We've got crop-spraying contractors asking for a folding, battery-powered spray quadcopter for fields where a tractor can't go. They work in crews of two and drive from farm to farm, so it gets unfolded, flown, washed and packed again every day. Plan on 400 a year. It has to carry 50 L (50 kg) and weigh no more than 45 kg with its battery in and the tank empty. It should spray up to 10 L/min, and the pilot must be able to change the droplet size in flight. One battery has to empty a full tank at that rate and still have a fifth of its charge left. They'll standardise on one pack: 18 cells, 66.6 V nominal, 30 Ah, 122 x 240 x 290 mm, 14 kg.

It takes off from a 3 m square trailer deck, turning propellers included. Folded with the propellers left on, it has to fit 1.5 m wide, 1.1 m long and 0.85 m high. One person should be able to fold it without tools. The flying part and the liquid part must also come apart by hand, for washing and lifting, and the liquid part shouldn't have to be held up when they do.

It lives in spray and dust and gets hosed down every evening. It must take a hard landing with a full tank, say twice its weight. Someone standing next to it must be able to cut power to all the drives by hand, and changing the battery can't need tools either. It flies planned routes on its own, holds its height over the crop, and has to see obstacles ahead and behind.

---

**What the brief comes to**

The liquid is 50 kg and the empty craft is allowed 45. My parts add up to more than that, so I size the rotors for 102 kg, or 1000 N. The pack sits behind the frame, so a rear rotor hovers with 263 N and a front one with 237 N. The load cases are full hover, peak thrust of 430 N a rotor (1720 N, or 1.7 g), a landing at 2 g, and daily washing.

**Fitting lift, deck and battery together**

1. **Propellers of 48 inches (1219 mm) on a 1925 mm diagonal.** Neighbouring shafts stand 1361 apart, so the tips clear by 142 and the blades sweep 2580 square. Loaded hover takes 210 A, about 14 kW. Hover power rises as the diameter falls: 36 inch propellers would need 14 x 48/36 = 18.7 kW and cut every flight by a quarter.

2. **Direct-drive outrunners, 111 x 25 stator.** A rear rotor needs 13 N m in full hover against 14.2 rated, and 21 is there for seconds. That is 81 A against 89 rated; the controller bears 110. Two 6002 bearings carry the shaft. A gearbox would allow a smaller motor, but adds oil and wear in a craft that is hosed down.

3. **Bought blades on our own hub.** A blade pulls 7.6 kN at 3200 rpm. Across its eye, (46 - 18) x 14 mm, that is 19 MPa. A hardened 12 mm sleeve takes the shear, so the M8 screw only clamps.

**Folding past each other**

4. **Arms fold in along the sides.** Folding straight down fails: the arm and its lamp reach 690 beyond a hinge that is 458 above the floor. Folding level fails too, because front and rear arms would meet. I roll the hinges 15 degrees, so the front arms rise and the rear arms drop. Folded, their axes lie 113 apart and the 50 mm tubes clear by 63.

5. **A pin and a lever clamp.** An 8 mm pin stands 338 from the centre and the clamp 432. A threaded sleeve would also hold, but takes several turns and collects residue in its thread. The lever goes 7 degrees past centre and a sprung pawl backs it up. Rubber liners, each squeezed 0.5, remove the play. An eccentric pin takes up wear.

6. **Arm tube 50 x 1.5 in 6061.** Peak thrust at the lock gives 430 N x 0.53 m = 228 N m, and 85 MPa over a section modulus of 2690 mm³; yield is about 240. The lock then bears 228/0.094 + 430 = 2.9 kN. Carbon tubes would save about 0.7 kg over four arms. I have drawn aluminium, which is sawn and jig-drilled like the rest of the frame, but the missed mass keeps that choice open.

**Keeping flight and liquid apart**

7. **The legs belong to the tank.** If they stayed on the frame, a tank 564 wide could not come out between skids 519 apart inside. Instead the frame lifts off, and the tank stands on its own legs. Four toggle latches pull the legs' top tubes into rubber-lined saddles with 500 N each. About 60 kg hangs from them: 250 N a latch at peak thrust, so the joint stays shut. Two hoses and two leads cross this joint too, and clamped to the pumps they would need a tool. So each hose ends in a coupling that shuts off both halves, and each lead in a push-pull plug. Both are reached from the front, and the leads pull out of open clips on the tank.

8. **Rotationally moulded HDPE tank, 3 mm wall.** It is moulded plain and drilled in one jig after shrinking. Blind threaded bosses are spin-welded in, so no screw hole reaches the liquid. The 16 that carry the tank have 28 mm flanges, the 10 for fittings 18 mm.

9. **Spinning discs, not nozzles.** A nozzle ties droplet size to pressure and flow. A disc sets it by speed. Two discs under the rear rotors are meant to throw 5 L/min each at 7500 rpm and can reach 10,000 with less flow. Two 8 L/min pumps feed them through a two-channel meter and drip valves. The rods click 45 degrees inboard before folding.

**Frame, power and wiring**

10. **A closed box of four channels and four extruded corner nodes,** 380 square and 80 deep, with 5052 plates above and below. The potted power board sits inside, reached through a hatch under the middle cover.

11. **One latched orange key carries the battery current.** Pulling it cuts every drive. The pack slides between guides and catches in its guard.

12. **Leads run inside the arms.** Folding pulls out 91 mm; a loose coil round a shock cord stores 150. The rear hoses take the same way.

Bought: motor cores, controllers, blades, pumps, disc motors, latches, couplings, filler lid, converters, flight controller, two satellite antennas, and radars facing forward, back and down.

**Making it at 400 a year**

- Nodes, pod clamps, controller cases, saddles and clamps: own extrusions, sawn and drilled. Constant sections keep milling short.
- Hinge collar and root, lock ring, jaw and lever: milled 7075, with inside corners to suit the cutter.
- Motor bases, bells and shafts: turned; one straight bore in the base takes both bearings, so they line up.
- Plates, guard, hangers, straps: laser-cut 5052, folded or rolled where needed.
- Canopy, nose and middle cover: moulded ASA, with draft and 2.5 mm walls.
- Landing loops: one bent 25 x 1.5 tube each, powder coated.
- Liners: die-cut EPDM. Screws and pins: stainless.

**Assembly and service**

1. Screw rails and nodes round the power tray; fit and pot the board; add the battery bay.
2. Fit the stubs. Build each arm with its motor, controller and lamp, pin it on, and set its lock.
3. Weld the bosses into the tank and leak-test it. Add pumps and legs, then latch it under the frame.
4. Fit clips and nose, and plug the hoses and leads into the pumps. Then fit top plate, main leads, covers and handles.
5. Hang the spray rods, then fit propellers, filler lid and battery.

For service, a controller slides 15 mm off its motor's plug once its strap is off. Fuses change through the hatch.

**Check against the brief**

- 50 kg: not shown yet. The peak thrust of 1720 N against 1000 N of full weight lasts only seconds. In steady hover the rear motors' estimated 13 N m is within a tenth of the 14.2 rated, so torque and heat must be measured on a thrust stand before release.
- 50 L: to be tested by filling the first tank, as it holds that much only up to the filler's lip.
- 45 kg empty: **missed**, at 50 to 52 kg. Carbon for the arm tubes and plates would win back only about 1 kg, so before release the other 4 to 6 kg must be shaved from every part but the pack and the motors' cores, which have no torque to spare, with strength and heat worked out again. Or could your crews work with a heavier craft?
- 10 L/min: met by the pumps, 2 x 8 = 16, but not shown for the discs. The liquid alone takes 0.083 x 785 x 0.045² = 0.13 N m of each disc motor's 0.14. Air drag and friction must be added, and a stronger motor fitted if they exceed the rating. Droplet range to be tested.
- One tank a charge: met on paper. 24 Ah / 210 A = 6.9 minutes at full weight, against 5.
- 3 m deck: met, 2.58 m.
- Folded size: met, about 1.36 x 0.98 x 0.73 m against 1.5 x 1.1 x 0.85. The rear blades stick out sideways; without blades it is 0.81 wide.
- Folding without tools: met; hand force, and so whether one person can do it, to be tested. Front arms must go first.
- Parting by hand: to be tested. The four latches, two hose couplings and two plugs all open without tools; their hand force, and whether the couplings still shut off when fouled with residue, must be tried on the first craft.
- Battery change by hand: met with the pack as drawn, whose catch and plug come free by hand. Its body is 122 x 240 x 290, but its guide ribs, handle and catch stand outside that. Can your standard pack have them? Until you answer, its fit stays open.
- Power cut by hand: met at rest, **missed** with the propellers turning. The key sits 180 behind the centre, and a hand would have to reach it between rear blade tips only 142 apart. Before release, a radio stop in the hand of the person beside the craft, clear of the blades, must cut power to every drive. It adds weight, and what it does if the signal drops in flight has to be worked out.
- Landing at 2 g: to be tested. The legs have no dampers, and I estimate 15 MPa in the tank wall beside the bosses, where HDPE yields at about 20. Bending of the leg tubes and a landing on one skid must be worked out before release.
- Spray and washing: to be tested.
- Route, height and obstacles: sensors fitted; to be tested in flight.

Two more weak spots. The rear motors hover at 92% of their rating, because of the extra mass and the pack behind the frame. The arms' first bending modes are estimated at 17 to 20 Hz, under the slowest hover at 26 Hz, so the rotors pass through them when starting and stopping. That rests on the liners' stiffness and needs a tap test on the first craft, once lightened: at 45 kg its slowest hover falls to 26 x √(45/51) = 24 Hz.

The model doesn't have these changes yet: it still shows the craft at 50 to 52 kg empty, without the radio stop.

design.py (build123d, millimetres) builds the pieces and their assembly, and ends with product, the parts list, where each made piece names the folder of its shop programs. Its other words: bodies: what moves as one, the first standing still; joins: how the copies of a body hold; joints: a tree, each at 0 in the pose drawn; stops: copies that meet at the end of a range; followers: pushed along until they touch; springs: their two ends; cables: drawn only; order: each copy with the way it comes from, and how far; show: about six seconds of the product at work; carries: the load of its use; yearly: how many are made in a year; spec: the ratings, loads, sizes and flows of such a product; drives: what moves each axis; tools: tool points with their payload; balances: it walks, flies, swims or balances. Part 1 of 5:

FILE: design.py
"""Folding spray quadcopter, 50 L. The nose points to -x, the craft's left side to -y."""

import math
from collections import defaultdict, namedtuple
from functools import cache

from build123d import *


# ---- Layout
WHEELBASE = 1925
ROTOR_AT = WHEELBASE / 2  # from the centre, along the arm
ARM_Z = 458
ARM_ROLL = 15  # the front arms fold up, the rear arms down, so that they pass each other
Arm = namedtuple("Arm", "name heading hand roll spin hub")  # hand: +1 folds to its left; spin: +1 anticlockwise
ARMS = [
    Arm("front left", 225, 1, ARM_ROLL, -1, 127),
    Arm("front right", 135, -1, ARM_ROLL, 1, 48),
    Arm("rear left", 315, -1, -ARM_ROLL, 1, 41),
    Arm("rear right", 45, 1, -ARM_ROLL, -1, 144),
]
PITCH = {3: 0.5, 4: 0.7, 5: 0.8, 6: 1, 8: 1.25}
CLEAR = {3: 3.4, 4: 4.5, 5: 5.5, 6: 6.6, 8: 9}
CLINCH_HOLE, STANDOFF_D = {4: 5.4, 5: 6.4}, 4.2
DOWEL_HOLE = {2: 1.99, 3: 2.99, 5: 4.98}  # reamed under size where only its press fit keeps an ISO 2338 m6 dowel in
SHEET, BEND_R, LEAD_IN = 2, 2, 0.5
PIN_WASHER, SHAFT_WASHER, M8_WASHER, WAVE_WASHER, DRAG_WASHER = (12, 4.3, 1), (18, 6.4, 1.6), (16, 8.4, 1.6), (10, 5.3, 0.5), (24, 17, 1)

# ---- Drives: N m and rpm. 60 rpm/V gives 0.16 N m an ampere, so 89 A and 130 A; the stator bears 0.57 N m for each mm of its stack
# Full, at 102 kg with the pack aft, a rear rotor hovers at 2500 rpm with 263 N, 13 N m and 81 A, a front one with 237 N. A disc throws 5 L/min at 7500 rpm.
ROTOR_RATED, ROTOR_PEAK, ROTOR_RPM = 14.2, 21, 3200
ROTOR_THRUST = 430  # N, peak
PUMP_TORQUE, PUMP_RPM, DISC_TORQUE, DISC_RPM = 0.19, 3000, 0.14, 10000

# ---- Centre frame
FRAME = 190  # centre to the outer face of a rail
RAIL_H, RAIL_W, RAIL_END, RAIL_FLANGE = 80, 25, 137, 2.2
FRAME_TOP, FRAME_BOTTOM = ARM_Z + RAIL_H / 2, ARM_Z - RAIL_H / 2
NODE_H, NODE_W, NODE_END = RAIL_H - 2 * SHEET, 72, 326
RAIL_SEAT, RAIL_SEAT_FROM, RAIL_SEAT_R = NODE_H + 0.1, 80, 6  # each end of a rail is milled to take its node
RAIL_FLUTES, RAIL_FLUTE_PITCH, RAIL_FLUTE = 13, 10, (56, 4, 0.5)  # in the side rails' faces: length, width and depth
WING_T, WING_FROM, WING_TO = 12, 88, 126
NODE_VOIDS = [[(217, 27, 3), (226, 32.5, 3), (248, 32.5, 3)], [(276, 32.5, 1.5), (311, 32.5, 1.5)]]
NODE_SIDE_VOID, NODE_WAY_D = [(251, 7, 2), (251, 32.5, 1.5), (263, 32.5, 1.5), (263, 7, 2)], 44
RAIL_SCREW_AT, CLIP_AT, SCREW_ROW = 96, 116, 28
POST_LINE, POST_AT = 182, (105, 182)
STUB_SCREW_AT = 317
LOOM_HOLE_D, LOOM_HOLES = 24, [(-22, 8), (22, 8), (0, -22)]
TRAY_T, PLATE_T, PLATE_CORNER = 1.2, 1, (189, 120, 5)  # the tray and the top plate shut the frame to a box
TRAY_PLAN = [(186, 86, 3), (175.5, 86, 2), (175.5, 125.5, 6), (125.5, 175.5, 6), (86, 175.5, 2), (86, 186, 3)]  # the slits at the nodes drain it
TRAY_Z, PLATE_TOP = FRAME_BOTTOM + RAIL_FLANGE, FRAME_TOP + PLATE_T
FLANGE_LINE, FLANGE_SCREW = 176, 50  # screws in the rails' flanges
HOSE_SEAL_AT, HOSE_RISE, SOCKET_HOLE_D = 140, 40, 17  # where each hose comes up through the tray, and how steeply; the main leads' lugs pass the socket's holes
HATCH = ((-122, 88), (-128, 128), 15)  # in the top plate, under the middle cover: the way to terminals, plugs and fuses

# ---- Fold joint; y is the side that the arm folds to
# Tube and lock liners set the arm's first bending modes at 17 to 20 Hz, a quarter under the slowest hover (26 Hz, empty); the liners damp them as the rotors run up
TUBE_D, TUBE_WALL = 50, 1.5
STUB_D, STUB_SEAT_D, STUB_LAND_D, STUB_BORE, STUB_FROM, STUB_CUT, STUB_TO = 60, 59.94, 64, 48, 268, 327, 446
STUB_RELIEF, RING_BORE, BED_FROM = 52, 62, 422  # the tube bears only on the liners under the lock
LOOM_BUSH_L, LOOM_BUSH_FLANGE, STUB_BUSH, ROOT_BUSH = 6.5, 1.2, (50, 34), (44, 29)  # flange and throat
LANES = {"plus": (-3.2, 5.2), "minus": (3.2, 5.2), "signal": (0, 10.1), "lamp": (-9, -4), "hose": (0, -8), "spray": (9, -4)}  # across and up in an arm, round the shock cord
LANE_D = {"plus": 6, "minus": 6, "signal": 3.5, "lamp": 2.5, "hose": 8, "spray": 3.5}
BUNG_L, BUNG_FLANGE, BUNG_SQUEEZE = 12, (56, 2), (1.5, 0.5)  # it holds the loom's inner end against the cord's pull; the stub squeezes its body, the node its flange
CORD_D, CORD_FROM, CORD_PIN_AT, CORD_PIN_D, CORD_EYE_R, CORD_STRAP = 5, 436, 828, 3, 3.8, (27, 24.4, 8)  # it pulls the loom back into the arm with 25 N open and 40 N folded
PIN_AT, PIN_OFF, PIN_D, PIN_HEAD_D, PIN_HEAD_H = 338, 39, 8, 12, 2
FOLD = 134
COLLAR_R, COLLAR_FROM, COLLAR_L, COLLAR_REACH, COLLAR_GAP = 36, 326, 30, 49, 51.2
ROOT_R, ROOT_T, SPIGOT_L, SPIGOT_D, ROOT_BORE = 24.5, 16, 50, TUBE_D - 2 * TUBE_WALL - 0.15, 38
BUSH_D, BUSH_L, BUSH_FLANGE_D, BUSH_FLANGE_T = 10, 8.5, 15, 1
SHELL_SCREW_ANGLE, SUNK, ROOT_SCREW_AT, CLOCKING_HOLE = 25, 0.5, 372, 4.2
LOCK_AT, LOCK_W, LEVER_W, TONGUE_W, FORK_GAP, WASHER_SEAT = 432, 28, 32, 12, 12.3, (10.2, 0.5)
LOCK_R, JAW_R = 38, 36
JAW_PIVOT, LEVER_PIVOT, BOSS_R, BOSS_PLAY, JAW_PIN_D, PIN_PLAY = (3, -38), (-24, 41), 6.5, 0.2, 5, 0.03
ADJUSTER_NECK, ADJUSTER_CAM, ADJUSTER_TIP, ADJUSTER_THROW = 8, 6.5, 5, 0.75  # the lever's pin is eccentric: turned, it sets the hook in or out by its throw
ADJUSTER_HEAD, ADJUSTER_SLOT, ADJUSTER_WASHER = (10, 2.5), (1.5, 1.5), (9, 3.2, 0.8)
CATCH_Y, CATCH_TOP, CATCH_SHELF, CATCH_R = 14, 47.5, 30, 2  # the hook bears 4.5 above the lever's pivot, 7 degrees past centre
HOOK_ROOF, HOOK_RAMP_Z, HOOK_RAMP, JAW_GIVE = 50.5, 40, 12, -0.2  # the jaw is drawn so many degrees further as the hook passes centre
LINER_R, LINER_T, LINER_W, LINER_ARC = 27.5, 3, 16, (-75, 75)  # one in the jaw, one in the stub; each is squeezed 0.5, which clamps with 1.5 kN
LOCK_OPEN, LEVER_FREE = 91.8, 35
LIP_Y, LIP_Z, PAWL_BITE, PAWL_PLAY = 37, 26, 2.5, 0.5  # the safety pawl hooks under this lip of the jaw
PAWL_PIVOT, PAWL_T, PAWL_PIN_D, PAWL_FREE, PAWL_BACK, PAWL_ARM_Z = (34.5, 39.5), 6, 3, 15, 30.5, 43
PAWL_SLOT_W, PAWL_SLOT = 6.4, (21.5, 44.5)
PAWL_SPRING_Y, PAWL_SPRING_Z, PAWL_SPRING_D, PAWL_SPRING_WIRE, PAWL_SPRING_FREE = 24.2, 32, 5, 0.5, 15

# ---- Arm clips and carrying handles
CLIP_W, CLIP_R, CLIP_WALL, CLIP_LINER, CLIP_MOUTH, CLIP_GRASP, CLIP_FOOT, CLIP_LIP = 16, 33, 5, 8, 10, 68, 12, 9  # the liner's mouth is 46.4
CLIP_HEEL, CLIP_KNEE, CLIP_FLARE, CLIP_CORNER = -18, 30, 25, 3.5  # the knee clears the leg's saddle
CLIP_WINDOWS = [[(12, -12), (12, 32), (30, 32), (44, 5)], [(37, 37), (50, 9), (102, 37), (79, 60), (72, 79)]]
HANDLE_D, HANDLE_WALL, HANDLE_Y, HANDLE_Z = 25, 1.5, 163, 545
ELBOW_W, ELBOW_R, ELBOW_FOOT, ELBOW_SEAT, ELBOW_SINK_D, PLUG_T = 24, 16, 20, 18, 11, 2

# ---- Rotor pod; heights from the arm's axis
POD_L, POD_R, POD_TOP, POD_W, POD_DECK, POD_WEB, POD_SLIT = 96, 29, 34, 80, 6, 21, 2
LUG_W, LUG_BOTTOM, LUG_SCREW_Z, LUG_SCREW_X = 28, -43, -36, 33
MOTOR_SCREW = (20, 35)
POD_BORE, POD_SCREW_X = TUBE_D + 0.2, 36  # a screw on each side enters the tube, and sets the rotor upright
PILOT_D, PILOT_H, PILOT_SEAT, PILOT_RELIEF = 36, 2, 2.3, 25  # the pilot stays clear of its seat's floor, so that the flange bears
BEARING_SPRING = (31.5, 27, 1.5)  # as fitted
HOSE_HOLE_D, HOSE_OFF, LEAD_HOLE_D, LEAD_HOLE_AT, SLEEVE_L = 12, -2, 6, 41, 21
LAMP_D, LENS_D, LAMP_L, LAMP_WALL, LAMP_FLANGE, LAMP_SCREW_Y, LAMP_SCREW_Z = 53, 46, 20, 2.5, 1.5, 7, -38.5
TUBE_FROM, TUBE_TO = PIN_AT + ROOT_T / 2, ROTOR_AT + POD_L / 2 - LAMP_FLANGE
ESC_AT, ESC_L, ESC_BOTTOM, ESC_FLOOR, ESC_ROOF, ESC_TOP = 837, 114, 15, 29, 45, 57
ESC_WALL, FIN_T, FINS = 2, 2, 7
ESC_PAD, ESC_PAD_T, FIN_CUTS, FIN_CUT_W, FIN_CUT_DEPTH = (-8, 14), 1.5, (24, 38), 4, 6
ESC_WAY_AT, ESC_WAY_D = 796, 25  # the arm's plug passes it
ESC_CAP_SCREW, STRAP_SCREW_X, STRAP_SCREW_Z = (20.5, 22.5), 16, 23
STRAP_W, STRAP_WAIST, STRAP_TOP = 46, 30, 30
PHASE_Y, PHASE_Z, PHASE_SLOT, PHASE_PLUG, PHASE_PLUG_FROM = (-7, 0, 7), 38, (26, 12), (21.8, 8), 884
PHASE_SCREW, PHASE_EAR_T, ESC_SLIDE = (-43, 15.5), 2, 15  # the plug is screwed to the motor's base, and the controller slides onto it along the tube

# ---- Motor, 111 x 25 stator
BASE_D, BASE_T, BASE_VENT_D, BASE_VENT_R, BASE_NOTCH_W = 112, 6, 22, 41, 22
HUB_TUBE_D, HUB_SHOULDER_D, HUB_TUBE_TOP, HUB_BORE = 42, 48, 81, 28
BEARING_BORE, BEARING_D, BEARING_W, BEARING_SPLIT, BEARING_SEAT = 15, 32, 9, 20.4, 31.98  # 6002-2RS
BEARING_Z = (POD_TOP - PILOT_H, 70)
SPACER_L, SPACER_D, SPACER_BORE, OUTER_SPACER_D = BEARING_Z[1] - BEARING_Z[0] - BEARING_W, 19, BEARING_BORE + 0.2, BEARING_D - 0.1
STATOR_D, STATOR_H, STATOR_Z, SLOTS, POLES = 111, 25, 50, 36, 42
BELL_D, YOKE_BORE, YOKE_FROM, YOKE_TO, MAGNET_BORE = 120, 116.6, 44, 80, 112
BELL_LIP, BELL_RIM, BELL_TOP, BELL_FLAT_R, BELL_ROOF = 5, 88, 95, 28, 85
BELL_ROOM_R = MAGNET_BORE / 2  # the lip is flush with the magnets, and clears the stator's teeth by the air gap
VENTS, VENT_W = 20, 10
BELL_POCKET, BELL_POCKET_H = (76, 42), 4.5  # a ring under the roof
YOKE_PRESS, YOKE_PINS, YOKE_PIN_D, YOKE_PIN_L = 0.08, 4, 2, 5
SHAFT_HEAD_D, SHAFT_HEAD_H, BELL_BORE = 20, 3, 16

PROP_D, PIVOT_R = 1219, 42
HUB_W, HUB_T, HUB_BLOCK_L, HUB_PLATE_T, HUB_SCREW, HUB_WINDOW_D = 36, 10.5, 37, 4, (12, 11), 16
SHANK_W, SHANK_T, SHANK_L, NYLON_T = 46, 14, 24, 1.6
SLEEVE_D, SLEEVE_BORE, SLEEVE_SEAT, DRAG_SEAT = 12, 8.2, 2.5, (24.2, 0.6)
BLADE_BUSH_D, BLADE_WASHER = 18, (HUB_W, SLEEVE_D + 0.2, NYLON_T)
BLADE_FLOAT = DRAG_WASHER[2] - DRAG_SEAT[1]  # the wave spring holds the lower washer clear of the hub: room for scatter and swelling, and a drag of 0.4 N m
HUB_GAP, BLADE_MID = BLADE_FLOAT + SHANK_T + 2 * NYLON_T, BLADE_FLOAT + NYLON_T + SHANK_T / 2
BLADE_Z = BELL_TOP + HUB_T + BLADE_MID
BLADE_SWING, STOW_SPLAY = 91.5, 32
# The sections are solid and thickest at a quarter of the chord, which keeps flutter above 3500 rpm in damp nylon
BLADE_ROWS = [  # evenly spaced from the shank to the tip: leading edge, trailing edge, pitch angle, thickness, edge land, camber, rise
    (SHANK_W / 2, -SHANK_W / 2, 0, SHANK_T, SHANK_T, 0, 0),
    (26, -37, 10, 11.5, 5.5, 1, 0),
    (30, -56, 15.5, 10.5, 1.8, 1.8, 0),
    (33, -61, 16.5, 10.5, 1.1, 2.2, 0.5),
    (33, -60, 16, 10, 1, 2.2, 1),
    (32, -57, 15, 9.6, 1, 2.2, 1.5),
    (31, -54, 14.5, 9.2, 1, 2.1, 2),
    (30, -51, 13.5, 8.7, 1, 2, 3),
    (28, -48, 12.5, 8.1, 1, 1.9, 4),
    (26, -45, 12, 7.5, 1, 1.8, 5),
    (24, -42, 11.5, 6.9, 1, 1.6, 6),
    (22, -39, 11, 6.2, 1, 1.5, 7),
    (20, -36, 10.5, 5.4, 1, 1.3, 8),
    (18, -33, 10, 4.6, 1, 1.2, 9),
    (15, -30, 9.5, 3.7, 1, 1, 9.5),
    (8, -27, 9, 2.8, 1, 0.8, 10),
    (-11, -23, 8, 1.6, 1, 0.2, 9.5),
]
BLADE_FROM = PIVOT_R + SHANK_L
BLADE = [(BLADE_FROM + n * (PROP_D / 2 - BLADE_FROM) / (len(BLADE_ROWS) - 1), *row) for n, row in enumerate(BLADE_ROWS)]

# ---- Spray head; heights from the arm's axis
MOUNT_D, MOUNT_L, MOUNT_FLANGE, MOUNT_END, MOUNT_SCREW = 42, 64, -49, -82, (26, 8.5)
MOUNT_GAP, MOUNT_WAY_D, MOUNT_LEAD_Z = 24.2, 16, -53
KNUCKLE_L, KNUCKLE_W, KNUCKLE_R, KNUCKLE_END, KNUCKLE_SLOT = 28, 24, 10.8, -88, (14, -65)  # the slot's width and floor
ROD_PIVOT_Z, ROD_PIN_D, ROD_PIN_L, ROD_FOLD, ROD_STOP = -60, 5, 14, 45, 46.3  # the rod clicks in upright and at 45 degrees each way
ROD_SKEW = 45  # its pins lie along the craft: folded, the disc passes 30 above the ground and 20 from the skid
DETENT_R, DIMPLE_D, PLUNGER_D, PLUNGER_L, BALL_D = 15, 4.4, 8, 15, 5
ROD_D, ROD_WALL, ROD_TOP, ROD_BOTTOM = 18, 1.5, -68, -250
HEAD_CAP_TOP, HEAD_CONE, HEAD_NECK, HEAD_SEAM, HEAD_BOTTOM = -238, -260, -261, -268, -296
HEAD_CAP_D, HEAD_BOSS_D, HEAD_D, HEAD_NECK_D, HEAD_BORE, HEAD_FLOOR = 50, 26, 48, 46, 42, 3
HEAD_SCREWS, DRAIN_D = (0, 120, 240), 3
HEAD_GROOVES, HEAD_GROOVE_W, HEAD_GROOVE_D = (-274, -279, -284, -289), 2, 46
SPIN_MOTOR_D, SPIN_MOTOR_L, SPIN_SHAFT_D, SPIN_SHAFT_END, SPIN_SCREW_Y, SPIN_FLAT = 28, 25, 5, -314, 9.5, 2
FEED_D, FEED_WALL, FEED_R, FEED_BEND_R, FEED_BEND, FEED_TOP, FEED_KINK, FEED_END = 6, 0.5, 17.5, 12, 45, -228, -252, -306
FERRULE_D, FERRULE_L = 10, 14
DISC_D, DISC_TOP, DISC_WALL, DISC_EYE, DISC_RIM, DISC_LIP, DISC_FOOT_D, DISC_BOTTOM, VANES = 92, -298, 2, 46, -306, -308, 52, -320, 12

# ---- Landing gear
LEG_D, LEG_WALL, LEG_BEND_R, LEG_Y, LEG_Z = 25, 1.5, 50, 200, 398
ARCH_Y, ARCH_Z, SKID_Y = 243, 142, 272
LEG_HALF = [(90, LEG_Y, LEG_Z), (238, LEG_Y, LEG_Z), (484, 243, 152), (434, SKID_Y, LEG_D / 2), (226, SKID_Y, LEG_D / 2), (143, ARCH_Y, ARCH_Z)]
SADDLE_L, SADDLE_IN, SADDLE_OUT, SADDLE_BOTTOM, PEG_HOLE, CLAMP_GAP = 103, 172, 217, 402, 12, 1
LATCH_AT, LEG_CAP_DROP, LEG_CAP_R, LEG_CAP_WRAP = sum(POST_AT) / 2, 17, 16.5, 70
SADDLE_R, SADDLE_LINER_T, SADDLE_LINER_W, SADDLE_LINER_ARC, SADDLE_LINER_AT = 14.6, 2.5, 10, (30, 150), 19  # two in each saddle, squeezed 0.4: a latch draws 500 N
POST_D, POST_FOOT_D, POST_FOOT_H = 18, 28, 3
CRUSH_SLEEVE = (9, 6.4, 20)  # in the leg's tube, round each screw
STUD_Z, STUD_D, STUD_L, STUD_HEAD_D, STUD_HEAD_H = 413, 10, 6, 14, 2
ARCH_CLAMP_AT, ARCH_CLAMP_L, ARCH_CLAMP_W, ARCH_CLAMP_H, ARCH_SCREW = 90, 28, 46, 21, 17.5

# ---- Tank: 50 L to the filler's lip
# Its threads are blind bosses, spun into holes that one jig drills after the tank has shrunk; the fittings stand on their flanges
WELD_BOSS_D, WELD_BOSS_L, WELD_FLANGE_D, WELD_FLANGE_T = 12, 14, 18, 2
LOAD_FLANGE_D = 28  # of the bosses that the full tank hangs and stands on
INSERT_D, INSERT_L, INSERT_THREAD_L, INSERT_WAIST = 8, 12, 10.5, (7, 5, 7)  # M5; its waist's diameter, from and to
BRACKET_Z, TANK_BOTTOM, TANK_WALL, TANK_ROUND, TANK_CREASE = 350, 86, 3, 9, 5
TANK_TOP, LEDGE_Z = BRACKET_Z - WELD_FLANGE_T, ARCH_Z + ARCH_CLAMP_H + WELD_FLANGE_T
TANK_FRONT = [(214, TANK_TOP), (250, 250), (168, 101), (45, TANK_BOTTOM)]  # half outlines, from the front and from the side
TANK_SIDE = [(222, 361), (261, 262), (261, 200), (212, 101), (50, 83)]
LEDGE_FRONT = [(232, 284), (282, 198), (282, LEDGE_Z)]
LEDGE_PLAN = [(160, 292), (198, 180)]
RISE_FRONT, RISE_SIDE = [(112, 360), (205, 322)], [(-150, 360), (200, 360), (200, 322), (-250, 322)]  # a low crown stiffens the top
FRONT_NOTCH, BATTERY_NOTCH = [(118, -221), (150, -275)], [(128, 100), (139, 275)]
BATTERY_SLOPE = [(100, 372), (200, 320)]  # under it the notch's back is upright
PUMP_FACE, PUMP_BAY_W, PUMP_BAY_TOP = -203, 107, 252
NECK_AT, NECK_LEAN, NECK_L = (0, -265, 347), 22, 170
NECK_EDGE, NECK_OVERHANG = 65, 28  # from the lid's axis to the outer face, and how far that face leans out
NECK_PLAN = [(69, 0, 22), (86, 92, 22), (52, 130, 22)]  # half width, from the outer face inward, and the corner's radius
PIP_D, PIP_AT = 18, 22  # a knob on the neck, so far under its top
LID_D, LID_TOP, LID_RIBS = 120, 21, 6
MOUTH_D, LID_RING_T, LID_LIP = 78, 4, 16
SEAL_CORD, SEAL_ROOM, OUTLET_SEAL = 3, (4, 2.3), 28  # an O-ring, squeezed by 23%
LID_THREAD_D, LID_PITCH, LID_THREAD_H, LID_RIDGE, LID_THREAD_Z, LID_PLAY = 80, 5, 2, (3.1, 1.6), 6.5, 0.3
OUTLET_D, OUTLET_PITCH, SUMP_D, SUMP_T, SUMP_SPIGOT = 24, 2, 50, 8, 32
PUMP_Y, PUMP_Z, PUMP_SCREW, PUMP_AXIS, TEE_Z = 59, 192, (33, 25), 31, 120
BRACKET_W, BRACKET_Y, BRACKET_FOOT, BRACKET_H, LATCH_SCREW = 42, 214, 42, 29, (14.5, 18)
BRACKET_SCREW_Y = 179  # one screw behind each post
BRACKET_T, BRACKET_L, BRACKET_RELIEF = 4, 105, 3.5
LATCH_PIVOT, TRUNNION, LATCH_WIRE, LATCH_OPEN = (7.5, 5), (6, -12), 4, 90  # shut, the trunnion lies 7 degrees past centre
LEAD_CLIP, LEAD_CLIP_TAB, LEAD_CLIP_T, LEAD_CLIP_OUT, LATCH_BASE_T = (41, 328), 10, 2, 4, 1.5

# ---- Nose and covers
SHELL_WALL, SHELL_ROOT, DRAFT = 2.5, 1.3, 1.5
CANOPY_PLAN = [(36, -363), (96, -344), (114, -319), (114, -200), (137, -158), (122, -139)]
CANOPY_SIDE = [(-375, 484), (-319, 504), (-223, 533), (-180, 541), (-130, 545)]
CANOPY_FACETS = [((-345, 70, 495), (-223, 72, 533), 16), ((-223, 72, 533), (-139, 70, 543), 15)]  # crown edge, fall outward
CANOPY_RIM = [(-400, 462), (-335, 462), (-226, 499), (-120, 499)]
CANOPY_ROUND, CANOPY_LAP = 4, 7
CANOPY_SEAL_W, CANOPY_SEAL_SQUEEZE = 8, 0.8  # behind the nose the seal runs on round the rim and stands on the top plate
CANOPY_SCREWS = [(-332, 60, 493), (-284, 84, 504), (-236, 84, 519)]  # x, y, height of the seat
CANOPY_POST, CANOPY_POST_L = (-158, 108), 25  # a standoff in the top plate takes the screw in each rear corner
NOSE_FLOOR, NOSE_IN, NOSE_ROUND, EAR_T, EAR_OUT, EAR_DRAFT = 415, 6.5, 9, 3.6, 124, 0.6
WINDOW_W, WINDOW_H, WINDOW_Z = 96, 22, 440
CAMERA_GAP, CAMERA_SEAL = 2, (-354, -347, 2.9)  # a rubber sleeve round the camera's front: from, to and thickness
DECK_Z, DECK_FROM, DECK_TO, DECK_W, DECK_POSTS = 447, -318, -202, 146, [(-306, 62), (-214, 62)]
PUMP_LEAD_HOLE, PUMP_LEAD_HOLE_D = (-226, 40), 8
COVER_FRONT = [(80, 541), (143, 516), (150, 480)]
COVER_SIDE = [(-138, 480), (-136, 526), (-36, 543), (66, 543), (100, 516), (104, 480)]
SCOOP_W, SCOOP_TOP, SCOOP_FLOOR = 104, (-30, 543), (-98, 513)
REAR_SCOOP, COVER_NICHE = [(30, 543), (84, 520), (200, 512)], ((30, 84), 132, 508)  # a niche in each flank: from and to, its back and its floor
COVER_FLANGE = [(168, -138), (168, -88), (185, -80), (185, 80), (168, 88), (168, 104)]
COVER_SEAL_T, COVER_Z = 1.5, PLATE_TOP + 1  # the cover squeezes its foam gasket by a third
ANTENNA_AT = 290

# ---- Battery bay
BAY_W, BAY_END, GUARD_TAB = 256, 337, 22
GUARD_WINDOWS, GUARD_WINDOW_Z, GUARD_EYE_D = [(-56, 26), (56, 26), (-96, 24), (96, 24)], (452, 490), 32
PACK_X, PACK_L, PACK_W, PACK_H, PACK_Z = 269, 122, 240, 290, 150
PACK_TAPER, PACK_PLAY, PACK_HANDLE, PACK_CATCH = (8, 40), 0.4, (140, 22, 53, 18), (20, 3, 66, 8)
PACK_HANDLE_X, PACK_LEAD_X, PACK_LAND, PACK_RIB = 12, -22, 35.5, 54
BRACE_PATH = [(193, 446), (193, 412), (205, 388), (205, 147), (250, 147)]
BRACE_STRAP, BRACE_KNEE, BRACE_FOOT, BRACE_SCREW, RADAR_LEAD_X = (102, 124), (376, 168), 40, (239, 26), 203
HANGER_W, HANGER_TOP, HANGER_SCREW_X, HANGER_SCREW_Z, HANGER_WINDOW, FLOOR_LEG = 84, 446, 30, (168, 432), (190, 400), 32
SOCKET_X, SOCKET_H, SOCKET_FOOT, RADAR_SCREW_Y, RADAR_Z = 180, 22, 4, 44, 434
KEY_W, KEY_H, KEY_TAB, KEY_BARB, KEY_FREE = 67, 19, (12, 1.6, 4), (1.2, 4), 4  # a sprung tab at each end of the arming key

# ---- Distribution board
BOARD_X, BOARD_L, BOARD_W, BOARD_T, BOARD_SCREW, STANDOFF_L = -20, 130, 120, 4, (58, 53), 6
BOARD_Z = TRAY_Z + STANDOFF_L
ARM_PLUG, ARM_PLUG_PITCH, ARM_PLUG_PIN = (26, 34), 11, 6
STUD_AT, STUD_PIN, STUD_PIN_PITCH, STUD_PINS, TERMINAL_W = (47, 14), 2.8, 4.2, 3, 20
AUX_PLUG, AUX_PLUG_PITCH, AUX_PLUG_PIN = (-54, 20), 5, 2.7  # XT30
CAPACITOR_X, FUSE_X, CLAMP_AT, RESISTOR_AT, LED_AT = (-28, -6), -39, (18, 0), (-8, 48), (6, 48)
CAPACITOR_D, LEAD_TAIL, MASK_T = 16.6, 1.3, 0.06
FUSE, FUSE_SEAT, FUSE_HOLDER_D, FUSE_HOLDER_H, FUSE_CAP_THREAD, FUSE_PIN, FUSE_PIN_PITCH = (6.35, 32), 5, 14, 33, 10, 2, 7.6  # cartridges 6.3 x 32
FLAT_PARTS = [([CLAMP_AT], (9.4, 6.4, 2.8)), ([RESISTOR_AT, LED_AT], (7.4, 3.6, 1.6))]  # their places and rooms
POT_GAP, POT_WALL, POT_COVER = 2, 1, 4  # round the board, of its box, and of gel over it
CONVERTER_AT, CONVERTER_SCREW, POWER_MODULE_AT = (-148, -70), 40, (-148, 64)
METER_X, METER_Y, METER_Z, METER_SCREW = -108, 20, 404, 13
VALVE_D, VALVE_L, VALVE_SOCKET = 14, 44, 10

# ---- Avionics in the nose: place, and length, width and height
CONTROLLER_AT, CONTROLLER = (-266, 0), (66, 44, 18)
CAN_HUB_AT, CAN_HUB = (-268, 46), (44, 32, 14)
RADIO_AT, RADIO = (-268, -46), (50, 30, 14)
AERIAL_X, AERIAL = -262, (12, 56, 1)
FRONT_RADAR_AT, FRONT_RADAR = (-334, 0), (12, 70, 24)
TERRAIN_RADAR_AT, TERRAIN_RADAR = (-290, 12), (50, 56, 16)
SPRAY_CONTROL_AT, SPRAY_CONTROL = (PUMP_LEAD_HOLE[0], 0), (40, 46, 24)
POWER_MODULE = (44, 60, 18)


# ---------------------------------------------------------------- features that many pieces share

Drilled = namedtuple("Drilled", "at along d depth kind sink", defaults=("plain", 0))  # kind: plain, shallow, reamed, tapped, blind (tapped)
UP, DOWN = (0, 0, 1), (0, 0, -1)
BASE = (Align.CENTER, Align.CENTER, Align.MIN)
TOP = (Align.CENTER, Align.CENTER, Align.MAX)
SIGNS = (1, -1)


def polar(r, angle, about=(0, 0)):
    return about[0] + r * math.cos(math.radians(angle)), about[1] + r * math.sin(math.radians(angle))


def tan(angle):
    return math.tan(math.radians(angle))


def four(x, y):
    return [(x, y), (-x, y), (-x, -y), (x, -y)]


def facing(at, way):
    """A place whose z points that way."""
    return Plane(origin=at, z_dir=way).location


def across(half):
    """A half outline and its mirror image in the first coordinate."""
    return [*half, *[(-p[0], *p[1:]) for p in half[::-1]]]


def along(half):
    """A half outline and its mirror image in the second coordinate."""
    return [*half, *[(p[0], -p[1], *p[2:]) for p in half[::-1]]]


def plan(half):
    """A half outline given as (half width, x), as a whole outline in x and y."""
    return along([(p[1], p[0], *p[2:]) for p in half])


def outline(points):
    """A face through corners (x, y) or (x, y, radius)."""
    if sum(a[0] * b[1] - b[0] * a[1] for a, b in zip(points, [*points[1:], points[0]])) < 0:
        points = points[::-1]
    with BuildSketch() as s:
        Polygon(*[p[:2] for p in points], align=None)
        blend(s, *[p for p in points if len(p) > 2])
    return s.sketch


def blend(sketch, *corners):
    """Rounds the sketch's corners nearest to each (x, y, radius)."""
    for x, y, radius in corners:
        fillet(sketch.vertices().sort_by_distance((x, y, 0))[0], radius)


def prism(plane, points, inset=0, reach=600):
    """An outline drawn through both ways, less inset all round."""
    with BuildPart() as p:
        with BuildSketch(plane):
            add(outline(points))
            if inset:
                offset(amount=-inset, kind=Kind.INTERSECTION)
        extrude(amount=reach, both=True)
    return p.part


def turned(profile):
    """A body of revolution about z from corners (radius, z)."""
    with BuildPart() as p:
        with BuildSketch(Plane.XZ):
            add(outline(profile))
        revolve(axis=Axis.Z)
    return p.part


def drill(holes):
    """Cuts drilled, reamed and tapped holes; a blind thread has three pitches of core hole under it."""
    cutters = []
    for hole in holes:
        r, mouth, foot = hole.d / 2, [(hole.d / 2, 0)], [(0, hole.depth)]
        if hole.sink:
            mouth = [(hole.sink / 2, 0), (r, hole.sink / 2 - r)]
        if hole.kind == "blind":
            core, deep = r - PITCH[hole.d] / 2, hole.depth + 3 * PITCH[hole.d]
            foot = [(core, hole.depth), (core, deep), (0, deep)]
        cutters.append(facing(hole.at, hole.along) * turned([(0, 0), *mouth, (r, hole.depth), *foot]))
    add(cutters, mode=Mode.SUBTRACT)


def peg(at, d, height, way=UP, mode=Mode.ADD, draft=0):
    """A round boss or hole from a point, narrowing by its draft."""
    with Locations(facing(at, way)):
        if draft:
            Cone(d / 2, d / 2 - height * tan(draft), height, align=BASE, mode=mode)
        else:
            Cylinder(d / 2, height, align=BASE, mode=mode)


def block(x, y, z, corner=0, mode=Mode.ADD):
    """A box between limits, with rounded upright corners."""
    with BuildSketch(Plane.XY.offset(z[0])) as s:
        with Locations((sum(x) / 2, sum(y) / 2)):
            if corner:
                RectangleRounded(x[1] - x[0], y[1] - y[0], corner)
            else:
                Rectangle(x[1] - x[0], y[1] - y[0])
    extrude(s.sketch, amount=z[1] - z[0], mode=mode)


def pm(half):
    return -half, half


def ring(d, bore, height, z=0):
    with BuildPart() as p:
        with BuildSketch(Plane.XY.offset(z)):
            Circle(d / 2)
            Circle(bore / 2, mode=Mode.SUBTRACT)
        extrude(amount=height)
    return p.part


def tube(d, wall, start, end):
    """A length of tube along x."""
    with BuildPart() as p:
        with BuildSketch(Plane.YZ.offset(start)):
            Circle(d / 2)
            Circle(d / 2 - wall, mode=Mode.SUBTRACT)
        extrude(amount=end - start)
    return p.part


def bent_tube(points, radius, d, wall):
    with BuildPart() as p:
        with BuildLine() as path:
            FilletPolyline(*points, radius=radius)
        with BuildSketch(Plane(origin=points[0], z_dir=Vector(points[1]) - Vector(points[0]))):
            Circle(d / 2)
            Circle(d / 2 - wall, mode=Mode.SUBTRACT)
        sweep(path=path.wire())
    return p.part


def sector(inner, outer, start, end, about=(0, 0)):
    """Part of a ring, between two angles."""
    middle = (start + end) / 2
    with BuildSketch() as s:
        with BuildLine():
            ThreePointArc(*[polar(outer, a, about) for a in (start, middle, end)])
            ThreePointArc(*[polar(inner, a, about) for a in (end, middle, start)])
            for a in (start, end):
                Line(polar(inner, a, about), polar(outer, a, about))
        make_face()
    return s.sketch


def up_face(sketch):
    """The same faces, all looking along +z."""
    return [f if f.normal_at().Z > 0 else -f for f in sketch.faces()]


# ---------------------------------------------------------------- standard parts

def make_cap_screw(d, length):  # ISO 4762
    head, key = {3: (5.5, 2.5), 4: (7, 3), 5: (8.5, 4), 6: (10, 5)}[d]
    with BuildPart() as p:
        add(turned([(0, -length), (d / 2, -length), (d / 2, 0), (head / 2, 0), (head / 2, 0.9 * d), (head / 2 - 0.1 * d, d), (0, d)]))
        with BuildSketch(Plane.XY.offset(d)):
            RegularPolygon(key / 2, 6, major_radius=False)
        extrude(amount=-d / 2, mode=Mode.SUBTRACT)
    return p.part


def make_button_screw(d, length):  # ISO 7380
    head, high, key = {3: (5.7, 1.65, 2), 4: (7.6, 2.2, 2.5), 5: (9.5, 2.75, 3), 6: (10.5, 3.3, 4), 8: (14, 4.4, 5)}[d]
    with BuildPart() as p:
        with BuildSketch(Plane.XZ):
            with BuildLine():
                Polyline((0.22 * head, high), (0, high), (0, -length), (d / 2, -length), (d / 2, 0), (head / 2, 0), (head / 2, 0.15 * high))
                ThreePointArc((head / 2, 0.15 * high), (0.39 * head, 0.65 * high), (0.22 * head, high))
            make_face()
        revolve(axis=Axis.Z)
        with BuildSketch(Plane.XY.offset(high)):
            RegularPolygon(key / 2, 6, major_radius=False)
        extrude(amount=-0.6 * high, mode=Mode.SUBTRACT)
    return p.part


def make_sunk_screw(d, length):  # ISO 10642
    head = 2.24 * d
    with BuildPart() as p:
        add(turned([(0, -length), (d / 2, -length), (d / 2, (d - head) / 2), (head / 2, 0), (0, 0)]))
        with BuildSketch():
            RegularPolygon(0.3 * d, 6, major_radius=False)
        extrude(amount=-0.4 * d, mode=Mode.SUBTRACT)
    return p.part


def make_tapping_screw(length):  # ST 2.9, pan head
    with BuildPart() as p:
        add(turned([(0, -length), (0.3, -length), (1.45, 2.3 - length), (1.45, 0), (2.75, 0), (2.75, 1.4), (1.8, 2.4), (0, 2.4)]))
        with BuildSketch(Plane.XY.offset(2.4)):
            Rectangle(3, 0.7)
            Rectangle(0.7, 3)
        extrude(amount=-1.2, mode=Mode.SUBTRACT)
    return p.part


def make_nut(d, flats, high, collar=0):  # ISO 7040 with its collar, else a plain nut
    with BuildPart() as p:
        with BuildSketch():
            RegularPolygon(flats / 2, 6, major_radius=False)
        extrude(amount=high)
        if collar:
            peg((0, 0, high), flats - 0.5, collar)
        peg((0, 0, 0), d, high + collar, mode=Mode.SUBTRACT)
    return p.part


def make_clinch_nut(d):
    body = {4: 7.9, 5: 8.7}[d]
    return turned([(d / 2, -0.9), (CLINCH_HOLE[d] / 2, -0.9), (CLINCH_HOLE[d] / 2, 0), (body / 2, 0), (body / 2, 2), (d / 2, 2)])


def insert_body():
    r, (waist, top, bottom) = INSERT_D / 2, INSERT_WAIST
    return turned([(0, -INSERT_L), (r, -INSERT_L), (r, -bottom), (waist / 2, -bottom), (waist / 2, -top), (r, -top), (r, 0), (0, 0)])


def make_tank_insert():
    """The brass thread of a spin-weld boss; the screwed piece bears on its face."""
    with BuildPart() as p:
        add(insert_body())
        peg((0, 0, 0), 5, INSERT_THREAD_L, DOWN, Mode.SUBTRACT)
    return p.part


def make_weld_boss(flange_d):
    """Its flange melts into the tank's wall all round; it is closed over its insert, so that no screw reaches the liquid."""
    r, flange = WELD_BOSS_D / 2, flange_d / 2
    with BuildPart() as p:
        add(turned([(0, -WELD_BOSS_L), (r - 1, -WELD_BOSS_L), (r, 1 - WELD_BOSS_L), (r, -WELD_FLANGE_T), (flange, -WELD_FLANGE_T), (flange, 0), (0, 0)]))
        add(insert_body(), mode=Mode.SUBTRACT)
    return p.part


def make_dowel(d, length):  # ISO 2338
    end = 0.1 * d
    return turned([(0, 0), (d / 2 - end, 0), (d / 2, end), (d / 2, length - end), (d / 2 - end, length), (0, length)])


def make_hinge_bush():
    bore = PIN_D / 2 + 0.02
    return turned([(bore, -BUSH_L), (BUSH_D / 2, -BUSH_L), (BUSH_D / 2, 0), (BUSH_FLANGE_D / 2, 0), (BUSH_FLANGE_D / 2, BUSH_FLANGE_T), (bore, BUSH_FLANGE_T)])


# ---------------------------------------------------------------- tank

def leaning(at, angle):
    """A plane whose z leans toward the craft's left side."""
    return Plane(origin=at, x_dir=(1, 0, 0), z_dir=(0, *polar(1, 90 + angle)))


NECK = leaning(NECK_AT, NECK_LEAN)
NECK_FACE = leaning(NECK.from_local_coords((0, -NECK_EDGE)), NECK_OVERHANG)
PUMP_SEAT, CLIP_SEAT = PUMP_FACE - WELD_FLANGE_T, FRONT_NOTCH[0][1] - WELD_FLANGE_T
PUMP_NUTS = [facing((PUMP_SEAT, s * PUMP_Y + y, PUMP_Z + z), (-1, 0, 0)) for s in (-1, 1) for y, z in four(*PUMP_SCREW)]
LEDGE_NUTS = [facing((x, y + s * ARCH_SCREW, ARCH_Z + ARCH_CLAMP_H), DOWN) for x, y in four(ARCH_CLAMP_AT, ARCH_Y) for s in SIGNS]
BRACKET_NUTS = [facing((x, y, BRACKET_Z), UP) for at in POST_AT for x, y in four(at, BRACKET_SCREW_Y)]
CLIP_NUTS = [facing((CLIP_SEAT, s * (LEAD_CLIP[0] + LEAD_CLIP_TAB), LEAD_CLIP[1]), (-1, 0, 0)) for s in SIGNS]
FITTING_NUTS, LOAD_NUTS = PUMP_NUTS + CLIP_NUTS, LEDGE_NUTS + BRACKET_NUTS
TANK_NUTS = FITTING_NUTS + LOAD_NUTS
TANK_HOLES = [
    Drilled(tuple(NECK.origin), tuple(-NECK.z_dir), MOUTH_D, TANK_WALL + 1),
    Drilled((0, 0, TANK_BOTTOM), UP, SUMP_SPIGOT, TANK_WALL + 1),
    *[Drilled(tuple(wall.origin), tuple(-wall.z_dir), WELD_BOSS_D, TANK_WALL + 1) for nut in TANK_NUTS for wall in [Plane(nut).offset(-WELD_FLANGE_T)]],
]


def neck_core():
    with BuildPart() as p:
        with BuildSketch(NECK_FACE):
            add(outline(across(NECK_PLAN)))
            offset(amount=-TANK_ROUND, kind=Kind.INTERSECTION)
        extrude(amount=NECK_L, both=True)
        split(bisect_by=NECK.offset(-TANK_ROUND), keep=Keep.BOTTOM)
    return p.part


@cache
def tank_core():
    """The tank's facets, set in by the radius of its edges."""
    r, (notch_end, notch_back) = TANK_ROUND, (BATTERY_NOTCH[1][1], BATTERY_SLOPE[1][0])
    with BuildPart() as p:
        add(prism(Plane.YZ, across(TANK_FRONT), r))
        add(prism(Plane.YZ, across(RISE_FRONT), r) & prism(Plane.XZ, RISE_SIDE, r))
        add(prism(Plane.XZ, across(TANK_SIDE), r), mode=Mode.INTERSECT)
        add(prism(Plane.YZ, across(LEDGE_FRONT), r) & prism(Plane.XY, along(across(LEDGE_PLAN[::-1])), r))
        add(neck_core())
        add(prism(Plane.XY, plan(FRONT_NOTCH), -r), mode=Mode.SUBTRACT)
        slope = prism(Plane.XZ, [*BATTERY_SLOPE, (notch_back, 0), (notch_end, 0), (notch_end, BATTERY_SLOPE[0][1])], -r)
        add(slope & prism(Plane.XY, plan(BATTERY_NOTCH), -r), mode=Mode.SUBTRACT)
        bay = prism(Plane.XY, plan([(PUMP_BAY_W, PUMP_FACE), (PUMP_BAY_W + 8, PUMP_FACE - 30)]), -r)
        add(bay & prism(Plane.XZ, [(PUMP_FACE + 20, PUMP_BAY_TOP - 8), (PUMP_FACE - 40, PUMP_BAY_TOP + 16), (PUMP_FACE - 40, 0), (PUMP_FACE + 20, 0)], -r), mode=Mode.SUBTRACT)
    return p.part


@cache
def tank_body(inset=0):
    """The tank's outside, or with its wall as inset the room in it."""
    with BuildPart() as p:
        add(tank_core())
        offset(amount=TANK_ROUND + TANK_CREASE, kind=Kind.ARC)
        offset(amount=-TANK_CREASE - inset, kind=Kind.ARC)
        with Locations(NECK_FACE.location * Pos(0, TANK_WALL / 2, -PIP_AT)):
            Sphere(PIP_D / 2 - inset)
    return p.part


def make_tank():
    with BuildPart() as p:
        add(tank_body())
        add(tank_body(TANK_WALL), mode=Mode.SUBTRACT)
        drill(TANK_HOLES)
    return p.part


# ---------------------------------------------------------------- nose and covers

def below_rim(lift=0):
    """All that lies under the canopy's lower edge."""
    return prism(Plane.XZ, [*[(x, z + lift) for x, z in CANOPY_RIM], (CANOPY_RIM[-1][0], 300), (CANOPY_RIM[0][0], 300)])


@cache
def canopy_core():
    r, foot = CANOPY_ROUND, CANOPY_RIM[0][1] - 20
    with BuildPart() as p:
        with BuildSketch(Plane.XY.offset(foot)):
            add(outline(plan(CANOPY_PLAN)))
            offset(amount=-r, kind=Kind.INTERSECTION)
        extrude(amount=120)
        draft(p.faces().filter_by(Axis.Z, reverse=True), Plane.XY.offset(foot), DRAFT)
        add(prism(Plane.XZ, [*CANOPY_SIDE, (CANOPY_SIDE[-1][0], 400), (CANOPY_SIDE[0][0], 400)], r), mode=Mode.INTERSECT)
        for start, end, fall in CANOPY_FACETS:
            normal = (Vector(end) - Vector(start)).cross(Vector(0, 1, -tan(fall)))
            for s in SIGNS:
                split(bisect_by=Plane(origin=(start[0], s * start[1], start[2]), z_dir=(normal.X, s * normal.Y, normal.Z)).offset(-r), keep=Keep.BOTTOM)
    return p.part


@cache
def canopy_body(inset=0):
    with BuildPart() as p:
        add(canopy_core())
        offset(amount=CANOPY_ROUND - inset, kind=Kind.ARC)
    return p.part


CANOPY_SEATS = [(x, s * y, z) for x, y, z in CANOPY_SCREWS for s in SIGNS]
CORNER_SEATS = [(x, y, FRAME_TOP + CANOPY_POST_L + SHELL_WALL) for x, y in along([CANOPY_POST])]
DECK_SEATS = [(x, s * y, DECK_Z) for x, y in DECK_POSTS for s in SIGNS]
NOSE_POSTS = [(x, y, z - SHELL_WALL) for x, y, z in CANOPY_SEATS] + DECK_SEATS
POST_CORE_END = 12  # the posts are cored from below up to this much under their tops
EAR_SCREWS = four(CLIP_AT, SCREW_ROW)


def make_canopy():
    with BuildPart() as cups:
        for x, y, z in CANOPY_SEATS + CORNER_SEATS:
            peg((x, y, z - SHELL_WALL), 10.5, 12, draft=-DRAFT)
        add(canopy_body(SHELL_WALL / 2), mode=Mode.INTERSECT)
    with BuildPart() as p:
        add(canopy_body())
        add(canopy_body(SHELL_WALL), mode=Mode.SUBTRACT)
        add(below_rim(), mode=Mode.SUBTRACT)
        add(cups.part)
        for seat in CANOPY_SEATS + CORNER_SEATS:
            peg(seat, 6.5, 12, mode=Mode.SUBTRACT, draft=-DRAFT)
            peg(seat, 3.3, SHELL_WALL, DOWN, Mode.SUBTRACT)
    return p.part

@cache
def nose_body(inset=0):
    """The black tray under the canopy, drawn on past its rim and its open rear end."""
    half = [*CANOPY_PLAN[:3], (CANOPY_PLAN[2][0], 40 - FRAME)]
    with BuildPart() as p:
        with BuildSketch(Plane.XY.offset(NOSE_FLOOR + NOSE_ROUND)):
            add(outline(plan(half)))
            offset(amount=-NOSE_IN - NOSE_ROUND - 2, kind=Kind.INTERSECTION)
        extrude(amount=100)
        draft(p.faces().filter_by(Axis.Z, reverse=True), Plane.XY.offset(NOSE_FLOOR + NOSE_ROUND), -DRAFT)
        offset(amount=NOSE_ROUND - inset, kind=Kind.ARC)
    return p.part


def window(start, length):
    """The camera's window, widening to the front."""
    with BuildPart() as p:
        with BuildSketch(Plane(origin=(start, 0, WINDOW_Z), x_dir=(0, 1, 0), z_dir=(-1, 0, 0))):
            RectangleRounded(WINDOW_W, WINDOW_H, 6)
        extrude(amount=length, taper=-DRAFT)
    return p.part


def ear_face(z):
    return -FRAME - EAR_T - (z - FRAME_BOTTOM - 4) * tan(EAR_DRAFT)


def make_nose():
    with BuildPart() as ears:
        add(prism(Plane.XZ, [(-FRAME, FRAME_BOTTOM + 4), (-FRAME - EAR_T, FRAME_BOTTOM + 4), (ear_face(FRAME_TOP - 1), FRAME_TOP - 1), (-FRAME, FRAME_TOP - 1)]))
        add(prism(Plane.YZ, across([(EAR_OUT, FRAME_BOTTOM), (EAR_OUT + 2, FRAME_TOP)])), mode=Mode.INTERSECT)
    with BuildPart() as p:
        add(nose_body())
        add(ears.part)
        fillet([p.edges().sort_by_distance((ear_face(ARM_Z), y, ARM_Z))[0] for y in pm(CANOPY_PLAN[2][0] - NOSE_IN)], SHELL_ROOT)
        add(nose_body(SHELL_WALL), mode=Mode.SUBTRACT)
        add(below_rim(CANOPY_LAP), mode=Mode.INTERSECT)
        split(bisect_by=Plane.YZ.offset(-FRAME), keep=Keep.BOTTOM)
        add(window(-335, 40), mode=Mode.SUBTRACT)
        for x, y, z in NOSE_POSTS:
            peg((x, y, z), 7, z - NOSE_FLOOR - 1, DOWN, draft=-2)
            fillet(p.edges(Select.NEW).filter_by_position(Axis.Z, NOSE_FLOOR + 2, NOSE_FLOOR + NOSE_ROUND), SHELL_ROOT)
            peg((x, y, z - POST_CORE_END), 3.6, z - NOSE_FLOOR, DOWN, Mode.SUBTRACT, draft=-2)
            peg((x, y, z), 2.3, 9, DOWN, Mode.SUBTRACT)
        for s in SIGNS:
            peg((PUMP_LEAD_HOLE[0], s * PUMP_LEAD_HOLE[1], NOSE_FLOOR), PUMP_LEAD_HOLE_D, SHELL_WALL, mode=Mode.SUBTRACT)
        for y, z in EAR_SCREWS:
            peg((-FRAME, y, ARM_Z + z), CLEAR[5], EAR_T + 1, (-1, 0, 0), Mode.SUBTRACT)
    return p.part


def make_canopy_seal():
    """One closed run: between canopy and nose as far as the front rail, then on the top plate."""
    foot = PLATE_TOP - CANOPY_SEAL_SQUEEZE
    with BuildPart() as front:
        add(below_rim(CANOPY_LAP - 1))
        add(below_rim(1), mode=Mode.SUBTRACT)
        block((-FRAME - EAR_T, -FRAME), pm(FRAME), (FRAME_TOP - 1, PLATE_TOP + 2))
        add(nose_body(), mode=Mode.SUBTRACT)
        split(bisect_by=Plane.YZ.offset(-FRAME), keep=Keep.BOTTOM)
    with BuildPart() as rear:
        block((-FRAME, 0), pm(FRAME), (foot, foot + 3))
        add(prism(Plane.XY, plan(CANOPY_PLAN), SHELL_WALL + CANOPY_SEAL_W), mode=Mode.SUBTRACT)
    with BuildPart() as p:
        add([front.part, rear.part])
        add(canopy_body(SHELL_WALL - 0.5), mode=Mode.INTERSECT)
    return p.part


@cache
def cover_body(inset=0):
    r, (top_x, top_z), (floor_x, floor_z) = CANOPY_ROUND, SCOOP_TOP, SCOOP_FLOOR
    scoop = prism(Plane.XZ, [SCOOP_TOP, SCOOP_FLOOR, (-200, floor_z - 4), (-200, 600), (top_x, 600)], -r)
    (start, end), back, sill = COVER_NICHE
    lean = (top_z - sill) * tan(2 * DRAFT)
    with BuildPart() as p:
        add(prism(Plane.YZ, across(COVER_FRONT), r))
        add(prism(Plane.XZ, COVER_SIDE, r), mode=Mode.INTERSECT)
        flanks = prism(Plane.YZ, across([(SCOOP_W / 2 - 14, floor_z - 10), (SCOOP_W / 2 + 14, top_z + 20)]), -r)
        add([scoop & flanks, prism(Plane.XZ, [*REAR_SCOOP, (200, 600), (REAR_SCOOP[0][0], 600)], -r) & flanks], mode=Mode.SUBTRACT)
        ends = prism(Plane.XZ, [(start, sill), (end, sill), (end + lean, top_z), (start - lean, top_z)], -r)
        for s in SIGNS:
            add(ends & prism(Plane.YZ, [(s * back, sill), (s * FRAME, sill), (s * FRAME, top_z), (s * (back - lean), top_z)], -r), mode=Mode.SUBTRACT)
        offset(amount=r + SHELL_ROOT, kind=Kind.ARC)
        offset(amount=-SHELL_ROOT - inset, kind=Kind.ARC)
    return p.part


def cover_flange():
    with BuildSketch() as s:
        add(outline(plan([(w, x - 0.5 * (x < -100), 3) for w, x in COVER_FLANGE])))
        with Locations(*four(FLANGE_SCREW, FLANGE_LINE)):
            Circle(CLEAR[4] / 2, mode=Mode.SUBTRACT)
    return s.sketch


def make_middle_cover():
    with BuildPart() as p:
        add(cover_body())
        extrude(Plane.XY.offset(COVER_Z) * cover_flange(), amount=SHELL_WALL)
        flange = p.faces().filter_by(Axis.Z).sort_by_distance((0, FLANGE_LINE, COVER_Z + SHELL_WALL))[0]
        fillet(flange.inner_wires().sort_by(SortBy.LENGTH)[-1].edges(), SHELL_ROOT)
        add(cover_body(SHELL_WALL), mode=Mode.SUBTRACT)
        split(bisect_by=Plane.XY.offset(COVER_Z))
    return p.part


def make_cover_gasket():
    with BuildPart() as p:
        extrude(cover_flange(), amount=COVER_SEAL_T)
        block(*HATCH[:2], (0, COVER_SEAL_T), HATCH[2], Mode.SUBTRACT)
    return p.part


# ---------------------------------------------------------------- blade

def blade_point(row, share, side, hand):
    """A point of a section: share 0 at the leading edge, 1 at the trailing edge; side +1 on top, 0 on the mean line."""
    radius, lead, trail, pitch, thick, land, camber, rise = row
    y = lead + (trail - lead) * share
    fullness = 3.08 * math.sqrt(share) * (1 - share) ** 1.5
    z = rise + y * tan(pitch) + 4 * camber * share * (1 - share) + side * (land + (thick - land) * fullness) / 2
    return Vector(radius - PIVOT_R, hand * y, z)


BLADE_SHARES = (0, 0.04, 0.12, 0.25, 0.5, 0.8, 1)


def blade_section(row, hand):
    top, under = [Edge.make_spline([blade_point(row, share, side, hand) for share in BLADE_SHARES], parameters=list(BLADE_SHARES)) for side in SIGNS]
    return Face(Wire([top, Edge.make_line(top @ 1, under @ 1), under, Edge.make_line(under @ 0, top @ 0)]))


def make_blade(hand=1):
    """Along x from its pivot; hand +1 turns anticlockwise."""
    with BuildPart() as p:
        loft([blade_section(row, hand) for row in BLADE])
        with BuildSketch():
            Circle(SHANK_W / 2)
            Rectangle(SHANK_L, SHANK_W, align=(Align.MIN, Align.CENTER))
            Circle(BLADE_BUSH_D / 2, mode=Mode.SUBTRACT)
        extrude(amount=SHANK_T / 2, both=True)
    return p.part


# ---------------------------------------------------------------- landing gear

LEG_PATH = across([(x, y - LEG_Y, z) for x, y, z in LEG_HALF])
LEG_HOLES = [Drilled((x, 0, LEG_Z + LEG_D / 2), DOWN, CLEAR[6], LEG_D + 1) for x in pm(POST_AT[0])]


def make_landing_loop():
    with BuildPart() as p:
        add(bent_tube(LEG_PATH, LEG_BEND_R, LEG_D, LEG_WALL))
        drill(LEG_HOLES)
    return p.part


# ---------------------------------------------------------------- centre frame

ROOT2 = math.sqrt(2)


def on_node(x, y):
    """A point of the frame's plan, in a corner node: x along the arm from the node's end."""
    return (x + y) / ROOT2 - NODE_END, (y - x) / ROOT2


WEB = FRAME - SHEET
WEB_SCREWS = [(RAIL_SCREW_AT, z) for z in (-SCREW_ROW, 0, SCREW_ROW)]
CLIP_SCREWS = [(CLIP_AT, z) for z in pm(SCREW_ROW)]
NODE_HOLES = [
    *[Drilled((on_node(x, WEB)[0], s * on_node(x, WEB)[1], z), (-1 / ROOT2, -s / ROOT2, 0), d, WING_T, kind)
      for s in SIGNS for places, d, kind in ((WEB_SCREWS, 5, "tapped"), (CLIP_SCREWS, CLEAR[5], "plain")) for x, z in places],
    *[Drilled((on_node(POST_AT[0], POST_LINE)[0], s * on_node(POST_AT[0], POST_LINE)[1], t * NODE_H / 2), (0, 0, -t), 6, 14, "blind") for s in SIGNS for t in SIGNS],
    *[Drilled((*on_node(POST_AT[1], POST_LINE), t * NODE_H / 2), (0, 0, -t), 6, (NODE_H - NODE_WAY_D) / 2 + 1, "tapped") for t in SIGNS],
    *[Drilled((STUB_SCREW_AT - NODE_END, 0, t * NODE_H / 2), (0, 0, -t), CLEAR[6], (NODE_H - STUB_D) / 2 + 1) for t in SIGNS],
]
NODE_SEAT_L, NODE_WAY_L = NODE_END - STUB_FROM + BUNG_FLANGE[1], 114  # the hinge collar stops on the node's end


def node_section():
    shoulder = on_node(WEB - NODE_W / ROOT2, WEB)
    with BuildSketch() as s:
        add(outline(along([(0, NODE_W / 2, 1), shoulder, (*on_node(WING_FROM, WEB), 1), (*on_node(WING_FROM, WEB - WING_T), 1), (*on_node(WING_TO, WEB - WING_T), 4)])))
        for void in NODE_VOIDS:
            add(outline(along([(u - NODE_END, v, r) for u, v, r in void])), mode=Mode.SUBTRACT)
        for side in SIGNS:
            add(outline([(u - NODE_END, side * v, r) for u, v, r in NODE_SIDE_VOID]), mode=Mode.SUBTRACT)
    return s.sketch


def make_corner_node():
    with BuildPart() as p:
        extrude(node_section(), amount=NODE_H / 2, both=True)
        chamfer([edge for face in p.faces().filter_by(Axis.Z) for edge in face.outer_wire().edges()], LEAD_IN)
        drill([Drilled((0, 0, 0), (-1, 0, 0), STUB_D, NODE_SEAT_L, sink=STUB_D + 2 * LEAD_IN)])
        peg((0, 0, 0), NODE_WAY_D, NODE_WAY_L, (-1, 0, 0), Mode.SUBTRACT)
        drill(NODE_HOLES)
    return p.part


ANTENNA_SCREW_Y, ANTENNA_LEAD = 16, (234, 12)


def make_node_cover(antenna=False):
    end, inner = RAIL_END + 0.3, WING_TO + WEB - WING_T
    with BuildPart() as p:
        with BuildSketch():
            add(outline(along([(0, NODE_W / 2, 2), on_node(end, end + NODE_W / ROOT2), on_node(end, inner - end)])))
            with Locations(on_node(POST_AT[1], POST_LINE), (STUB_SCREW_AT - NODE_END, 0)):
                Circle(CLEAR[6] / 2, mode=Mode.SUBTRACT)
            if antenna:
                with Locations(*[(ANTENNA_AT - NODE_END, y) for y in pm(ANTENNA_SCREW_Y)]):
                    Circle(CLINCH_HOLE[4] / 2, mode=Mode.SUBTRACT)
                with Locations((ANTENNA_LEAD[0] - NODE_END, ANTENNA_LEAD[1])):
                    Circle(4, mode=Mode.SUBTRACT)
        extrude(amount=SHEET)
    return p.part


TRAY_SCREWS = (-FLANGE_SCREW, 0, FLANGE_SCREW)


def rail_holes(side):
    """A rail lies along x with its web's outer face on y = 0 and its flanges toward -y."""
    line = FLANGE_LINE - FRAME
    holes = [Drilled((s * x, 0, z), (0, -1, 0), CLEAR[5], SHEET) for s in SIGNS for x, z in WEB_SCREWS + CLIP_SCREWS]
    holes += [Drilled((x, line, RAIL_H / 2), DOWN, CLINCH_HOLE[4], RAIL_FLANGE) for x in pm(FLANGE_SCREW)]
    holes += [Drilled((x, line, -RAIL_H / 2), UP, CLEAR[4], RAIL_FLANGE) for x in TRAY_SCREWS]
    holes += [Drilled((x, POST_LINE - FRAME, t * RAIL_H / 2), (0, 0, -t), CLEAR[6], RAIL_FLANGE) for x in pm(POST_AT[0]) for t in SIGNS]
    if not side:
        holes += [Drilled((x, 0, z), (0, -1, 0), LOOM_HOLE_D, SHEET) for x, z in LOOM_HOLES]
        holes += [Drilled((x, line, RAIL_H / 2), DOWN, SOCKET_HOLE_D, RAIL_FLANGE) for x in pm(STUD_AT[1])]
    return holes


def rail_section():
    inside = RAIL_H / 2 - RAIL_FLANGE
    return outline(along([(0, RAIL_H / 2), (-RAIL_W, RAIL_H / 2), (-RAIL_W, inside), (-SHEET, inside)]))
